We run racks of single-slot PCIe GPU cards in data centres and are moving them from air to liquid cooling.
We need a liquid cold plate to replace each card's air cooler. The board drawing, with all holes, components and heights, comes with this request.

1. Quantity: 1,000 a year.
2. Heat: 350 W in all, about 300 W from the GPU and 50 W from power parts in rows on both sides of it. No air moves over the card.
3. Temperature: GPU contact face at 55 °C or less at full load.
4. Coolant: 57% ethylene glycol in water, inhibited and filtered, 1.5 l/min, 50 °C at the inlet. The loop allows no bare copper. Pressure loss: 10 kPa at most.
5. Pressure: 10 bar in service; no yielding or leak at 30 bar.
6. Hoses: both arrive at the card's tail end. Their fittings have G1/8 studs to ISO 1179, 8 mm long, and need a flat seal face 15 mm across.
7. Room: 300 mm long and 110 mm wide. Over the board, at most 14.47 mm above its component face. Beyond the board's tail, the full slot pitch of 20.32 mm is free.
8. Card: the GPU package is 50 x 40 mm and stands 2.7 ±0.15 mm off the board. The card's sprung backplate pulls the plate on with four M3 shoulder screws, 66.4 mm apart along the card and 71 mm across, centred on the GPU. The springs' force must go through the GPU over that whole tolerance. Three M2.5 screws hold the rest of the board.
9. Mass: 700 g at most, dry.
10. Service: comes off the board on a bench with a hand driver.
11. Cost: aim for 250 euros each, with no more than 5,000 euros of special tooling. The maker is a precision milling and welding shop that holds its work in ordinary vises.

# The design

**What 350 W and 1.5 l/min allow**

The flow is 0.025 l/s. At about 1.06 kg/l and 3,300 J/kgK it carries 87 W/K, so 350 W warms the liquid by 4.0 K and it leaves at 54 °C. That leaves almost nothing for a contact face at 55 °C. I treat that target as a reason to put the best heat transfer under the GPU, and report what remains.

The other hard case is 30 bar. A wide wet area cools well but bends its cover, so pressure limits the size of the finned area.

**One plate over the whole card**

A small block on the GPU alone would be cheaper, but it leaves 50 W of power parts with no air. The plate therefore covers the board, with a raised face for each group of parts.

Copper conducts better, but the loop forbids it bare, and this volume of about 229 cm³ would weigh 2.1 kg. In aluminium it weighs about 620 g. I choose 6061-T6, which mills well and keeps its strength away from the welds.

A die-cast body would need a die costing several times the tooling limit, and casting alloys conduct worse. At 1,000 a year the body is milled from sawn plate.

**The liquid's path**

Both hoses come to the tail, so the channel is a U. Liquid enters on the GPU's centreline, passes under the power parts nearest the tail, goes through the fins, runs under the far power parts, turns and comes straight back.

Splitting the flow between GPU and power parts would lower the loss. With half the flow, though, the 300 W from the GPU would warm its liquid by 6.9 K instead of 3.4 K. One path in series avoids that.

The supply lane is 10 x 3.1 mm, which gives 0.8 m/s. The return lane is 7 x 3.1 mm, which gives 1.15 m/s.

**Fins behind the GPU**

The GPU pedestal is 54.5 x 44 mm, so it covers the 50 x 40 mm package with about 2 mm to spare all round. Its face lies 11.55 mm above the plate's back. That height divides into 3.7 mm of lid, a 0.1 mm gap, 5.25 mm of fin and 2.5 mm of floor.

There are 32 slots, 0.4 mm wide, between fins of 0.5 mm. At about 2 mPa·s they cost some 2.5 kPa over 44 mm. Slots of 0.3 mm would cost (0.4/0.3)³ = 2.4 times as much, about 3 kPa more, and push the total past 10 kPa.

The slots are cut with a fine saw, 40 mm across, so they rise in an arc at both ends. The headers are 11 mm long at full width to let the saw run out, then taper to the lanes. The fin tips stop 0.1 mm short of the lid, so the lid seats on its ledge and little liquid slips over them.

**Closing it against 30 bar**

The lid goes in the back, which is flat. Heat from the card then never has to cross the joint.

A screwed lid with a rubber ring would need a groove and a row of screws round more than 550 mm of edge, with an ageing seal beside live electronics. Brazing would soften the whole body and could run filler into 0.4 mm slots. Friction-stir welding adds no filler and heats only a narrow band.

One seam runs round the lid. A second goes through it into the divider between the lanes. With a 5 mm weld, the widest free span is 32.3 mm. At 3 MPa the bending stress is 3 x 32.3² / (2 x 3.7²) = 114 MPa, or about 101 MPa equivalent, against roughly 115 MPa for the metal as welded. Without the divider seam the span is 52.4 mm and the bending stress 301 MPa.

The same sum sets the fin field's width of 28.3 mm. A field as wide as the pedestal, 44 mm, would give a 48 mm span and 252 MPa.

The floors over the lanes are 1.75 mm thick, and 1.35 mm under a groove that clears parts on the board. There the 10 mm lane gives 3 x 10² / (2 x 1.35²) = 82 MPa, which even welded metal would bear.

Along most of the edge the ledge is at least 7 mm wide, half the tool's 14 mm shoulder. Beside the fins and headers it is only 4.5 mm, which shortens the span and still leaves 2 mm of metal beside the pin. The divider there is 10.6 mm wide.

**Meeting the board**

The board lies 14.25 mm above the plate's back, and 14.40 mm with the thickest package. A nominal 14.4 mm would grow to 14.55 mm and miss the limit by 0.08 mm. Four 8 mm bosses take the M3 shoulder screws and end at 14.05 mm. Over the package's tolerance the gap to the board stays between 0.05 and 0.35 mm, so the springs press on the GPU if milling keeps the bosses true to its face within 0.05 mm.

Strips for the power stages stand at 12.55 mm. The 1.7 mm left holds a 0.9 mm part and a 1 mm pad squeezed to 0.8. The inductor strips stand at 11.55 mm. Ten small pedestals serve the other parts.

Three posts take the M2.5 screws. Two are 8.25 mm high and one is 10.25 mm, so stock spacers of 6 and 4 mm bring the board to 14.25. All screw holes are blind and dry.

**Ports past the board's end**

A 15 mm seal face is taller than the 14.25 mm under the board. The ports therefore sit in a block 18.8 mm high beyond the board's tail, 28.25 mm apart. Each has 8.5 mm of full thread for the 8 mm stud. A 6 mm passage leads to a vertical chamber that drops into its lane.

**Making and assembly**

Inside corners suit 3 and 6 mm cutters. The plate itself holds no bought parts. Pads, grease, spacers, washers and M2.5 screws are bought for the installation.

1. Mill the wet side, saw the fins and drill the passages. Brush and wash while everything is open.
2. Clamp the lid in its rebate. Weld the divider, then the edge, running both seams out onto spare metal that is cut away.
3. Plug the passages, face the back, mill the board side and cut the ports.
4. Anodise black with ports plugged and threads masked, then skim the contact faces bright.
5. Flush, proof at 15 bar and leak-test.

**Check against the brief**

- Quantity: milling, sawing and welding suit 1,000 a year. Machine hours are not costed.
- Heat: the power parts and GPU all have a path to the liquid, which warms by 4.0 K. The power parts' temperatures aren't shown: with the thickest package their 1 mm pads are squeezed by only 0.05 mm, and the drop across them has to be worked out.
- Contact face at 55 °C: missed. With liquid at a mean of 52 °C, the floor adds about 2 K and the liquid film about 5 K, before the drop along the fins and the spreading loss. I expect about 65 °C, to be measured. Finer fins can't win back 10 K, so I ask the buyer: can the liquid arrive at 40 °C or less? At 40 °C this estimate only just comes down to 55 °C, and the thicker liquid may take the pressure loss past 10 kPa, so both would have to be worked out again.
- Coolant: the plate's wetted metal is all aluminium, with no bare copper. Met.
- Pressure loss: estimated at 9 kPa against 10. To be tested.
- 30 bar: not shown. The lid's 101 MPa against 115 leaves out the notch beside each seam. The floors over the lanes pass. The fin floor comes to 3 x 28.3² / (2 x 2.5²) = 192 MPa, under the 240 of sound 6061-T6 but over the 115 of welded metal, and a seam runs about 5 mm away. The notches and the floors over the fins and headers must be worked out before release, with thicker metal where they fail. All are to be tested by bursting samples.
- Hoses: G1/8, 8.5 mm of full thread, 15 mm seal face. Met.
- Length and width: 266.2 x 97.7 mm. Met.
- Height over the board: 14.25 mm nominal, and 14.40 mm with the thickest package, against 14.47. Still open: the 0.07 mm left must also hold the grease and the GPU face's milling tolerance.
- Height past the board: 18.8 mm in a 20.32 mm pitch. Met.
- Force through the GPU: the four bosses clear the board at both limits of the package. The pads still take a share, and at either limit the board must also flex 0.15 mm between the GPU and the posts. The load that pads and posts take must be calculated, then tested.
- Mass: about 620 g. Met.
- Service: seven screws, all undone by hand. Met.
- Price and tooling: not costed; the shop must quote. Two pieces, stock cutters and no die serve both.
- Vises: no clamping plan yet. The near edge gives only 4 mm to grip, so the shop must draw one up.

Some weak spots stay open. The power strips' near ends lie up to 37 mm from the liquid and may reach about 61 °C; I need those parts' limits from the buyer. The narrow slots depend on the loop's filter, whose mesh I must also ask for. The GPU floor bows about 0.02 mm at 10 bar. The two ports are alike, so the hoses need keyed couplings. Heights and threads need a trial fit on a first board.

The model below still has a 50 °C inlet. I won't release it for production until the buyer has answered on the inlet.

design.py (build123d, millimetres) builds the pieces and their assembly, and ends with product, the parts list, where each made piece names the folder of its shop programs. Its other words: bodies: what moves as one, the first standing still; joins: how the copies of a body hold; order: each copy with the way it comes from, and how far; part_of: the larger machine; yearly: how many are made in a year; spec: the ratings, loads, sizes and flows of such a product; tools: tool points with their payload.

FILE: design.py
"""Full-cover liquid cold plate for a PCIe GPU card: a milled body, closed by a stir-welded lid."""
from math import radians, tan

from build123d import *


LENGTH, WIDTH, HEIGHT = 266.2, 97.7, 18.8
SLAB_Z = 4
BLOCK_BREAK, EDGE_BREAK = 0.3, 0.2

# Deck, with a higher step at its left end and two shallow reliefs for parts on the board
DECK_X0, DECK_X1, DECK_Y, DECK_Z = 5.2, 236, 9.2, 8.55
DECK_R, DECK_CHAMFER = 1.5, 0.9
STEP_X, STEP_Z = 29, 8.85
RELIEF_DEPTH = 0.4
RELIEF = (7.5, 16, 38.5, 46.2)  # x0, x1, y0, y1, as for all the rectangles below
GROOVE_X0, GROOVE_X1 = 179.3, 187
GROOVE_BAY = (GROOVE_X1, 195, 63.5, 70.8)
FAR_NOTCHES = [(70.5, 80, 0.5), (132.5, 142, 0.5), (166, 181.5, 1.5), (195.5, 207, 0.5)]  # in the far edge: x0, x1, depth
INSIDE_R, POCKET_R = 1.6, 3.2  # inside corners, for cutters of 3 and 6

# GPU pedestal; the strips and the large bosses are symmetric about it.
# The board lies at 14.25 +-0.15, on a greased GPU package 2.7 high, within the 14.47 that PCIe allows. The tall strips
# and pedestals leave 1.7 under it: 0.9 for a power stage and 0.8 for a squeezed pad of 1
GPU_X, GPU_Y, GPU_Z = 108.6, 52.5, 11.55
GPU_L, GPU_W, GPU_R = 54.5, 44, 2.5
STRIP_Y0, STRIP_Y1 = 12.4, 96.2
INNER_FROM, INNER_END, INNER_TO, INNER_Z = 32.3, 37.5, 43.5, 11.55  # inductor strips, from the GPU's centre
OUTER_FROM, OUTER_TO, OUTER_Z = 60, 66.6, 12.55  # power-stage strips
TERRACE_Z = 9.55
NICK_XS, NICK_R, NICK_DEPTH = (54.5, 160.3), 3.5, 0.35

# Small pedestals: rectangle and height of the top
PAD_Z, PAD_R = OUTER_Z, 0.5
SHELF_X0, SHELF_X1, SHELF_Y, SHELF_Z = 14.5, 27.2, 82, 11.25
NOTCH_Y = 76
LOW_PAD, LOW_PAD_Z = (19, 28, 25.2, 37), 10.35
SQUARE_PAD = (19, 25, 38.7, 44.7)
LONG_PAD = (SHELF_X0, 20.5, 60, 72.2)
TINY_PAD = (24, SHELF_X1, 71.4, 74.6)
CORNER_PAD = (SHELF_X0, 19.8, 84.8, 90.7)
PADS = [
    ((18.2, 28.7, 14, 21), PAD_Z),
    (SQUARE_PAD, PAD_Z),
    (LONG_PAD, PAD_Z),
    (TINY_PAD, PAD_Z),
    (CORNER_PAD, PAD_Z),
    ((85.6, 93.4, 90.3, STRIP_Y1), PAD_Z),
    ((104.9, 113.3, 83, STRIP_Y1), INNER_Z),
    ((124.4, 132.2, 90.3, STRIP_Y1), PAD_Z),
    ((188.6, 195.2, 53.7, 60.1), PAD_Z),
]
BLACK_Y, BLACK_Z = 52.4, 12.15  # the block in front of the long pad, which stays coated

# Bosses. The shoulder screws of the card's own sprung backplate seat on the large ones, which end 0.2 short of the
# board: the springs alone set the force on the GPU, over the whole tolerance of its package
BOSS_DX, BOSS_DY, BOSS_D, BOSS_Z = 66.4, 71, 8, 14.05
BOSS_THREAD, BOSS_PITCH, BOSS_DRILL, BOSS_SINK = 3, 0.5, 2.5, 3.8  # M3, ISO 261
BOSS_THREAD_DEPTH, BOSS_DRILL_DEPTH = 6.5, 7.5  # to the tap's tip, for 5 of full thread
# The small posts carry the board on stock spacers, 6 long on the ledge and 4 at the far one, with screws M2.5 x 12
# and M2.5 x 10 on washers of 0.5
POST_D, SCALLOP_R = 5.6, 6.4
LEDGE_POSTS, LEDGE_POST_Z = [(32.5, 4.7), (180.2, 4.7)], 8.25
FAR_POST, FAR_POST_Z = (18.3, 94.7), 10.25
POST_THREAD, POST_PITCH, POST_DRILL, POST_SINK = 2.5, 0.45, 2.05, 3.2  # M2.5, ISO 261
POST_THREAD_DEPTH, POST_DRILL_DEPTH = 5.5, 6.5  # to the tap's tip, for 4.2 of full thread
DRILL_POINT = 140

# Port block
BLOCK_X, BLOCK_Y0, BLOCK_Y1, BLOCK_R = 238, 26.5, 93.5, 3
SWEEP_X, SWEEP_Y, SWEEP_R = 252, 82, 36
BLOCK_ROOT_R = POCKET_R

# Lid: flush in a rebate in the back, welded at the sheet's thickness and then faced. One butt seam runs round it,
# and one lap seam along the divider. The ledge backs the whole shoulder of the tool, except beside the fins, where both
# seams run closer to keep the lid's span short
LID_SHEET, LID_T, LID_GAP, LID_LEAD, LID_R, LID_END_R = 4, 3.7, 0.1, 0.3, 10, 24
PIN_D, PIN_L, SHOULDER_D = 5, 4.5, 3 * LID_SHEET + 2
SHOULDER_SINK = 0.25  # into the blank's back, so that the shoulder bears on any sheet of 4 +-0.15
LEDGE, FIN_LEDGE, DIVIDER = SHOULDER_D / 2, 4.5, 10.6

# Fins, in one field behind the middle of the GPU, as wide as the lid spans at 30 bar. The slots are sawn to 2.5 under
# the pedestal's face, and drop with the saw's arc at both ends
FIN, SLOT, SLOTS, FIN_LENGTH = 0.5, 0.4, 32, 44
ROOT_Z, SAW_D, SAW_TRAVEL = GPU_Z - 2.5, 40, 34
TIP_GAP = 0.1  # so that the lid seats on ledge and divider, not on the fins
FIELD_W = SLOTS * (FIN + SLOT) - FIN
SLOT_YS = [GPU_Y + (n - (SLOTS - 1) / 2) * (FIN + SLOT) for n in range(SLOTS)]

# Channel: straight under the right strips, through the fins, under the left ones, round and straight back
ROOF_Z, SUPPLY_W, RETURN_W = 6.8, 10, 7
HEADER_L, HEADER_NOSE = 11, 32  # from the fins' ends: at full width, and to the point of the taper
TURN_X, END_X = 34, 247
DIVIDER_Y = GPU_Y + FIELD_W / 2 + FIN_LEDGE  # the line of the lap seam
INLET_Y, OUTLET_Y = GPU_Y, GPU_Y + DIVIDER + (FIELD_W + RETURN_W) / 2
TURN_R = (OUTLET_Y - INLET_Y) / 2
# The lap seam starts deep in the turn, where the lid loads its end least, and then runs straight out between the ports
LAP_SEAM = [(TURN_X - TURN_R + RETURN_W / 2 + LEDGE, INLET_Y + TURN_R), (TURN_X + SHOULDER_D, DIVIDER_Y)]

# Two ports in the end face, G1/8 to ISO 228 and ISO 1179-1, for studs 8 long that seal on the spot face
PORT_THREAD, PORT_PITCH, PORT_DRILL, PORT_SINK = 9.73, 0.907, 8.8, 10
PORT_THREAD_DEPTH, PORT_DRILL_DEPTH = 11.5, 13  # to the tap's tip, for 8.5 of full thread
PORT_Z, SPOT_D, SPOT_DEPTH = 10.5, 15, 0.5
PASSAGE_D, CHAMBER_D, CHAMBER_Z = 6, RETURN_W, 14
PORT_X, CHAMBER_X = LENGTH - SPOT_DEPTH, END_X - CHAMBER_D / 2

BOSSES = [(GPU_X + i * BOSS_DX / 2, GPU_Y + j * BOSS_DY / 2) for i in (-1, 1) for j in (-1, 1)]
POSTS = [(*at, LEDGE_POST_Z) for at in LEDGE_POSTS] + [(*FAR_POST, FAR_POST_Z)]
THREADS = [
    *[(PORT_THREAD, PORT_PITCH, (PORT_X, y, PORT_Z), (PORT_X - PORT_THREAD_DEPTH, y, PORT_Z)) for y in (INLET_Y, OUTLET_Y)],
    *[(BOSS_THREAD, BOSS_PITCH, (x, y, BOSS_Z), (x, y, BOSS_Z - BOSS_THREAD_DEPTH)) for x, y in BOSSES],
    *[(POST_THREAD, POST_PITCH, (x, y, z), (x, y, z - POST_THREAD_DEPTH)) for x, y, z in POSTS],
]
ABOUT_GPU = Plane.YZ.offset(GPU_X)
STANDING = (Align.CENTER, Align.CENTER, Align.MIN)
HANGING = (Align.CENTER, Align.CENTER, Align.MAX)


def rectangle(x0, x1, y0, y1, radius=0):
    with BuildSketch() as sketch:
        with Locations(((x0 + x1) / 2, (y0 + y1) / 2)):
            RectangleRounded(x1 - x0, y1 - y0, radius) if radius else Rectangle(x1 - x0, y1 - y0)
    return sketch.sketch


def corners(sketch, *points):
    """The sketch's vertex that lies nearest to each point."""
    return [sketch.vertices().sort_by_distance((*point, 0))[0] for point in points]


def deck_outline():
    with BuildSketch() as sketch:
        add(rectangle(DECK_X0, DECK_X1, DECK_Y, WIDTH))
        fillet(corners(sketch, (DECK_X0, DECK_Y)), DECK_R)
        with Locations(*LEDGE_POSTS):
            Circle(SCALLOP_R, mode=Mode.SUBTRACT)
        for x0, x1, depth in FAR_NOTCHES:
            add(rectangle(x0, x1, WIDTH - depth, WIDTH + 2 * POCKET_R, POCKET_R), mode=Mode.SUBTRACT)
    return sketch.sketch


def block_foot_outline():
    # The deck runs on under the port block, and behind it to the end
    with BuildSketch() as sketch:
        add(rectangle(DECK_X1 - 1, DECK_X1, BLOCK_Y0 - BLOCK_ROOT_R - 1, WIDTH))
        add(rectangle(DECK_X1, LENGTH, BLOCK_Y0, WIDTH))
        fillet(corners(sketch, (DECK_X1, BLOCK_Y0)), BLOCK_ROOT_R)
    return sketch.sketch


def block_outline():
    with BuildSketch() as sketch:
        with BuildLine():
            Polyline((BLOCK_X, SWEEP_Y), (BLOCK_X, BLOCK_Y0), (LENGTH, BLOCK_Y0), (LENGTH, BLOCK_Y1), (SWEEP_X, BLOCK_Y1))
            RadiusArc((BLOCK_X, SWEEP_Y), (SWEEP_X, BLOCK_Y1), SWEEP_R)
        make_face()
        fillet(corners(sketch, (BLOCK_X, BLOCK_Y0)), BLOCK_R)
    return sketch.sketch


def groove_outline():
    x0, x1, y0, y1 = GROOVE_BAY
    with BuildSketch() as sketch:
        add(rectangle(GROOVE_X0, GROOVE_X1, 0, WIDTH))
        add(rectangle(*GROOVE_BAY))
        fillet(corners(sketch, (x0, y0), (x1, y0), (x1, y1), (x0, y1)), INSIDE_R)
    return sketch.sketch


def terrace_outlines():
    with BuildSketch() as sketch:
        add(rectangle(GPU_X + INNER_TO, GPU_X + OUTER_FROM, STRIP_Y0, STRIP_Y1))
        mirror(about=ABOUT_GPU)
        with Locations(*[(x, STRIP_Y0 + NICK_DEPTH - NICK_R) for x in NICK_XS]):
            Circle(NICK_R, mode=Mode.SUBTRACT)
    return sketch.sketch


def inner_strip_outlines():
    """Each strip narrows at both ends and blends into two bosses."""
    near, far = BOSSES[2:]
    x0, end, x1 = GPU_X + INNER_FROM, GPU_X + INNER_END, GPU_X + INNER_TO
    with BuildSketch() as sketch:
        Polygon((x0, near[1]), (near[0], near[1] - BOSS_D / 2), (end, STRIP_Y0), (x1, STRIP_Y0),
                (x1, STRIP_Y1), (end, STRIP_Y1), far, (x0, far[1]), align=None)
        with Locations(near, far):
            Circle(BOSS_D / 2)
        fillet(corners(sketch, (x0, near[1] + BOSS_D / 2), (x0, far[1] - BOSS_D / 2), (far[0], far[1] + BOSS_D / 2)), INSIDE_R)
        mirror(about=ABOUT_GPU)
    return sketch.sketch


def shelf_outline():
    # The shelf joins the three pedestals in the far left corner
    notch = [(LONG_PAD[1], NOTCH_Y), (TINY_PAD[0], NOTCH_Y)]
    bay = (CORNER_PAD[1], SHELF_Y)
    with BuildSketch() as sketch:
        Polygon((SHELF_X0, LONG_PAD[2]), (LONG_PAD[1], LONG_PAD[2]), *notch, (TINY_PAD[0], TINY_PAD[3] - PAD_R),
                (SHELF_X1, TINY_PAD[3] - PAD_R), (SHELF_X1, SHELF_Y), bay, (CORNER_PAD[1], CORNER_PAD[3] - PAD_R),
                (SHELF_X0, CORNER_PAD[3] - PAD_R), align=None)
        fillet(corners(sketch, *notch, bay), INSIDE_R)
    return sketch.sketch


def low_pad_outline():
    """The low pedestal runs on to the foot of the square one."""
    x0, x1, y0, y1 = LOW_PAD
    root = (SQUARE_PAD[1], y1)
    with BuildSketch() as sketch:
        add(rectangle(*LOW_PAD))
        add(rectangle(x0, SQUARE_PAD[1], y1, SQUARE_PAD[2] + PAD_R))
        fillet(corners(sketch, root), INSIDE_R)
        fillet(corners(sketch, (x0, y0), (x1, y0), (x1, y1)), PAD_R)
    return sketch.sketch


def far_post_outline():
    # A web fills the gap to the corner pedestal, which is too narrow for a cutter
    with BuildSketch() as sketch:
        add(rectangle(SHELF_X0, CORNER_PAD[1], CORNER_PAD[2] + PAD_R, FAR_POST[1]))
        with Locations(FAR_POST):
            Circle(POST_D / 2)
        fillet(corners(sketch, (CORNER_PAD[1], FAR_POST[1] - POST_D / 2)), INSIDE_R)
    return sketch.sketch


def channel_outlines():
    """A tapered header at each end of the fins, the supply lane, and the return lane with its turn."""
    fins, half = GPU_X + FIN_LENGTH / 2, FIELD_W / 2
    with BuildSketch() as sketch:
        Polygon((fins, GPU_Y - half), (fins + HEADER_L, GPU_Y - half), (fins + HEADER_NOSE, GPU_Y),
                (fins + HEADER_L, GPU_Y + half), (fins, GPU_Y + half), align=None)
        fillet(sketch.vertices(), POCKET_R)
        mirror(about=ABOUT_GPU)
        add(rectangle(fins + HEADER_L, END_X, INLET_Y - SUPPLY_W / 2, INLET_Y + SUPPLY_W / 2, POCKET_R))
        with BuildLine():
            Line((GPU_X - FIN_LENGTH / 2 - HEADER_L, INLET_Y), (TURN_X, INLET_Y))
            ThreePointArc((TURN_X, INLET_Y), (TURN_X - TURN_R, INLET_Y + TURN_R), (TURN_X, OUTLET_Y))
            Line((TURN_X, OUTLET_Y), (CHAMBER_X, OUTLET_Y))
            offset(amount=RETURN_W / 2)
        make_face()
    return sketch.sketch


def rebate_outline():
    """The lid's seat. It narrows toward the turn, which eases the load on the end of the lap seam."""
    side = RETURN_W / 2 + LEDGE
    left, right, near, far = TURN_X - TURN_R - side, END_X + LEDGE, GPU_Y - FIELD_W / 2 - FIN_LEDGE, OUTLET_Y + side
    turn = [(left, far), (left, INLET_Y - side), (GPU_X - FIN_LENGTH / 2 - HEADER_L - LEDGE, near)]
    end = [(right, near), (right, far)]
    with BuildSketch() as sketch:
        Polygon(*turn, *end, align=None)
        fillet(corners(sketch, *turn), LID_END_R)
        fillet(corners(sketch, *end), LID_R)
    return sketch.sketch


def lid_outline():
    """About the GPU's centre."""
    with BuildSketch() as sketch:
        with Locations((-GPU_X, -GPU_Y)):
            add(rebate_outline())
        offset(amount=-LID_GAP)
    return sketch.sketch


def field_outline():
    """The fins, and the full width of both headers."""
    reach = FIN_LENGTH / 2 + HEADER_L
    return rectangle(GPU_X - reach, GPU_X + reach, GPU_Y - FIELD_W / 2, GPU_Y + FIELD_W / 2, POCKET_R)


def saw_cut():
    """One slot, about the middle of its length and width."""
    with BuildPart() as cut:
        with BuildSketch(Plane.XZ):
            with Locations((0, ROOT_Z - SAW_D / 2)):
                SlotCenterToCenter(SAW_TRAVEL, SAW_D)
        extrude(amount=SLOT / 2, both=True)
    return cut.part


def tapped_hole(thread, thread_depth, drill, drill_depth, sink):
    """A blind tapped hole with its mouth at the origin, running down."""
    point = drill / 2 / tan(radians(DRILL_POINT / 2))
    with BuildPart() as hole:
        Cylinder(thread / 2, thread_depth, align=HANGING)
        Cylinder(drill / 2, drill_depth, align=HANGING)
        with Locations((0, 0, -drill_depth)):
            Cone(0, drill / 2, point, align=HANGING)
        Cone(0, sink / 2, sink / 2, align=HANGING)
    return hole.part


def contact_faces():
    """Outline and height of each face that meets grease or a pad. They are skimmed bright after anodising."""
    return [
        (rectangle(GPU_X - GPU_L / 2, GPU_X + GPU_L / 2, GPU_Y - GPU_W / 2, GPU_Y + GPU_W / 2, GPU_R), GPU_Z),
        (inner_strip_outlines(), INNER_Z),
        (rectangle(GPU_X - OUTER_TO, GPU_X - OUTER_FROM, STRIP_Y0, STRIP_Y1), OUTER_Z),
        (rectangle(GPU_X + OUTER_FROM, GPU_X + OUTER_TO, STRIP_Y0, STRIP_Y1), OUTER_Z),
        (low_pad_outline(), LOW_PAD_Z),
        *[(rectangle(*pad, PAD_R), top) for pad, top in PADS],
    ]


def coated_faces():
    """Outline and height of the raised faces that stay black."""
    return [
        (block_foot_outline(), DECK_Z),
        (terrace_outlines(), TERRACE_Z),
        (shelf_outline(), SHELF_Z),
        (far_post_outline(), FAR_POST_Z),
        (rectangle(SHELF_X0, LONG_PAD[1], BLACK_Y, LONG_PAD[2] + PAD_R), BLACK_Z),
        (block_outline(), HEIGHT),
    ]


def reliefs():
    """Outline and floor of each shallow cut in the deck."""
    return [
        (rectangle(STEP_X, LENGTH, 0, WIDTH), DECK_Z),
        (rectangle(*RELIEF, INSIDE_R), STEP_Z - RELIEF_DEPTH),
        (groove_outline(), DECK_Z - RELIEF_DEPTH),
    ]


def make_body():
    with BuildPart() as body:
        # Deck, chamfered along its left and near edges
        extrude(deck_outline(), STEP_Z)
        rim = body.edges().group_by(Axis.Z)[-1]
        chamfer([e for e in rim if e.center().X < DECK_X1 - 1 and e.center().Y < STRIP_Y1 - 1], DECK_CHAMFER)
        for outline, floor in reliefs():
            extrude(outline.moved(Pos(Z=floor)), HEIGHT, dir=(0, 0, 1), mode=Mode.SUBTRACT)
        Box(LENGTH, WIDTH, SLAB_Z, align=Align.MIN)

        # Strips, pedestals and port block
        for outline, top in contact_faces() + coated_faces():
            extrude(outline, top, dir=(0, 0, 1))
        chamfer(body.edges().group_by(Axis.Z)[-1], BLOCK_BREAK)

        # Bosses and their threads
        with Locations(*BOSSES):
            Cylinder(BOSS_D / 2, BOSS_Z, align=STANDING)
        chamfer(body.edges().filter_by_position(Axis.Z, BOSS_Z - 0.01, BOSS_Z + 0.01).filter_by(GeomType.CIRCLE), EDGE_BREAK)
        with Locations(*LEDGE_POSTS):
            Cylinder(POST_D / 2, LEDGE_POST_Z, align=STANDING)
        with Locations(*[(*at, BOSS_Z) for at in BOSSES]):
            add(tapped_hole(BOSS_THREAD, BOSS_THREAD_DEPTH, BOSS_DRILL, BOSS_DRILL_DEPTH, BOSS_SINK), mode=Mode.SUBTRACT)
        with Locations(*POSTS):
            add(tapped_hole(POST_THREAD, POST_THREAD_DEPTH, POST_DRILL, POST_DRILL_DEPTH, POST_SINK), mode=Mode.SUBTRACT)

        # Rebate, channels and the slots between the fins
        extrude(rebate_outline(), LID_T, dir=(0, 0, 1), mode=Mode.SUBTRACT)
        extrude(channel_outlines(), ROOF_Z, dir=(0, 0, 1), mode=Mode.SUBTRACT)
        extrude(field_outline(), LID_T + TIP_GAP, dir=(0, 0, 1), mode=Mode.SUBTRACT)
        with Locations(*[(GPU_X, y) for y in SLOT_YS]):
            add(saw_cut(), mode=Mode.SUBTRACT)

        # Chambers and ports
        with Locations((CHAMBER_X, INLET_Y), (CHAMBER_X, OUTLET_Y)):
            Cylinder(CHAMBER_D / 2, CHAMBER_Z, align=STANDING, mode=Mode.SUBTRACT)
        with Locations(*[Plane((PORT_X, y, PORT_Z), z_dir=(1, 0, 0)) for y in (INLET_Y, OUTLET_Y)]):
            Cylinder(SPOT_D / 2, SPOT_DEPTH, align=STANDING, mode=Mode.SUBTRACT)
            add(tapped_hole(PORT_THREAD, PORT_THREAD_DEPTH, PORT_DRILL, PORT_DRILL_DEPTH, PORT_SINK), mode=Mode.SUBTRACT)
            Cylinder(PASSAGE_D / 2, PORT_X - CHAMBER_X, align=HANGING, mode=Mode.SUBTRACT)
    return body.part


def make_lid():
    with BuildPart() as lid:
        extrude(lid_outline(), LID_T, dir=(0, 0, 1))
        chamfer(lid.edges().group_by(Axis.Z)[-1], LID_LEAD)
    return lid.part


if __name__ == "__main__":
    assembly = Compound(children=[
        Location((0, 0, 0)) * make_body(),  # Cold plate body-1
        Location((GPU_X, GPU_Y, 0)) * make_lid(),  # Lid-1
    ])

product = {
    "name": "GPU liquid cold plate",
    "yearly": 1000,
    "part_of": "PCIe GPU accelerator card",
    "pieces": {
        # Black outside only: the contact faces are skimmed bright, and threads and wetted faces stay bare
        "Cold plate body": {
            "folder": "body", "material": "aluminium 6061-T6", "finish": "black anodised aluminium",
            "threads": [{"male": False, "d": d, "pitch": pitch, "from": mouth, "to": end} for d, pitch, mouth, end in THREADS]},
        "Lid": {"folder": "lid", "material": "aluminium 6061-T6", "finish": "black anodised aluminium"},
    },
    "bodies": {"plate": ["Cold plate body-1", "Lid-1"]},
    # The butt seam round the lid and the lap seam along the divider; both run out on spare land past the port end
    "joins": [["Lid-1", "Cold plate body-1", "stir"]],
    # The lid goes in while the body is still a blank outside; the two are then milled and anodised as one
    "order": [{"put": ["Cold plate body-1"]}, {"put": ["Lid-1"], "from": [0, 0, -1], "travel": 10}],
    "spec": {
        "size": [LENGTH, WIDTH, HEIGHT],
        "watts": 350,
        "mates": [["Cold plate body-1", "G1/8"], ["Cold plate body-1", "M3"], ["Cold plate body-1", "M2.5"]],
        # With the card on the bench, the plate is unscrewed and lifted straight off the board
        "swap": {"pull": [0, 0, -1], "grip": "Cold plate body-1", "tools": True},
        # The glycol is inhibited and filtered, and the loop holds no bare copper
        "loop": {"of": "57% ethylene glycol in water", "lpm": 1.5, "bar": 10, "inlet": 50, "drop_bar": 0.09},
        "flows": [{"of": "57% ethylene glycol in water", "bar": 10, "lpm": 1.5,
                   "in": [LENGTH - 2, INLET_Y, PORT_Z], "out": [LENGTH - 2, OUTLET_Y, PORT_Z]}],
        "loads": [{"in": "Cold plate body-1", "bar": 10}],
    },
}
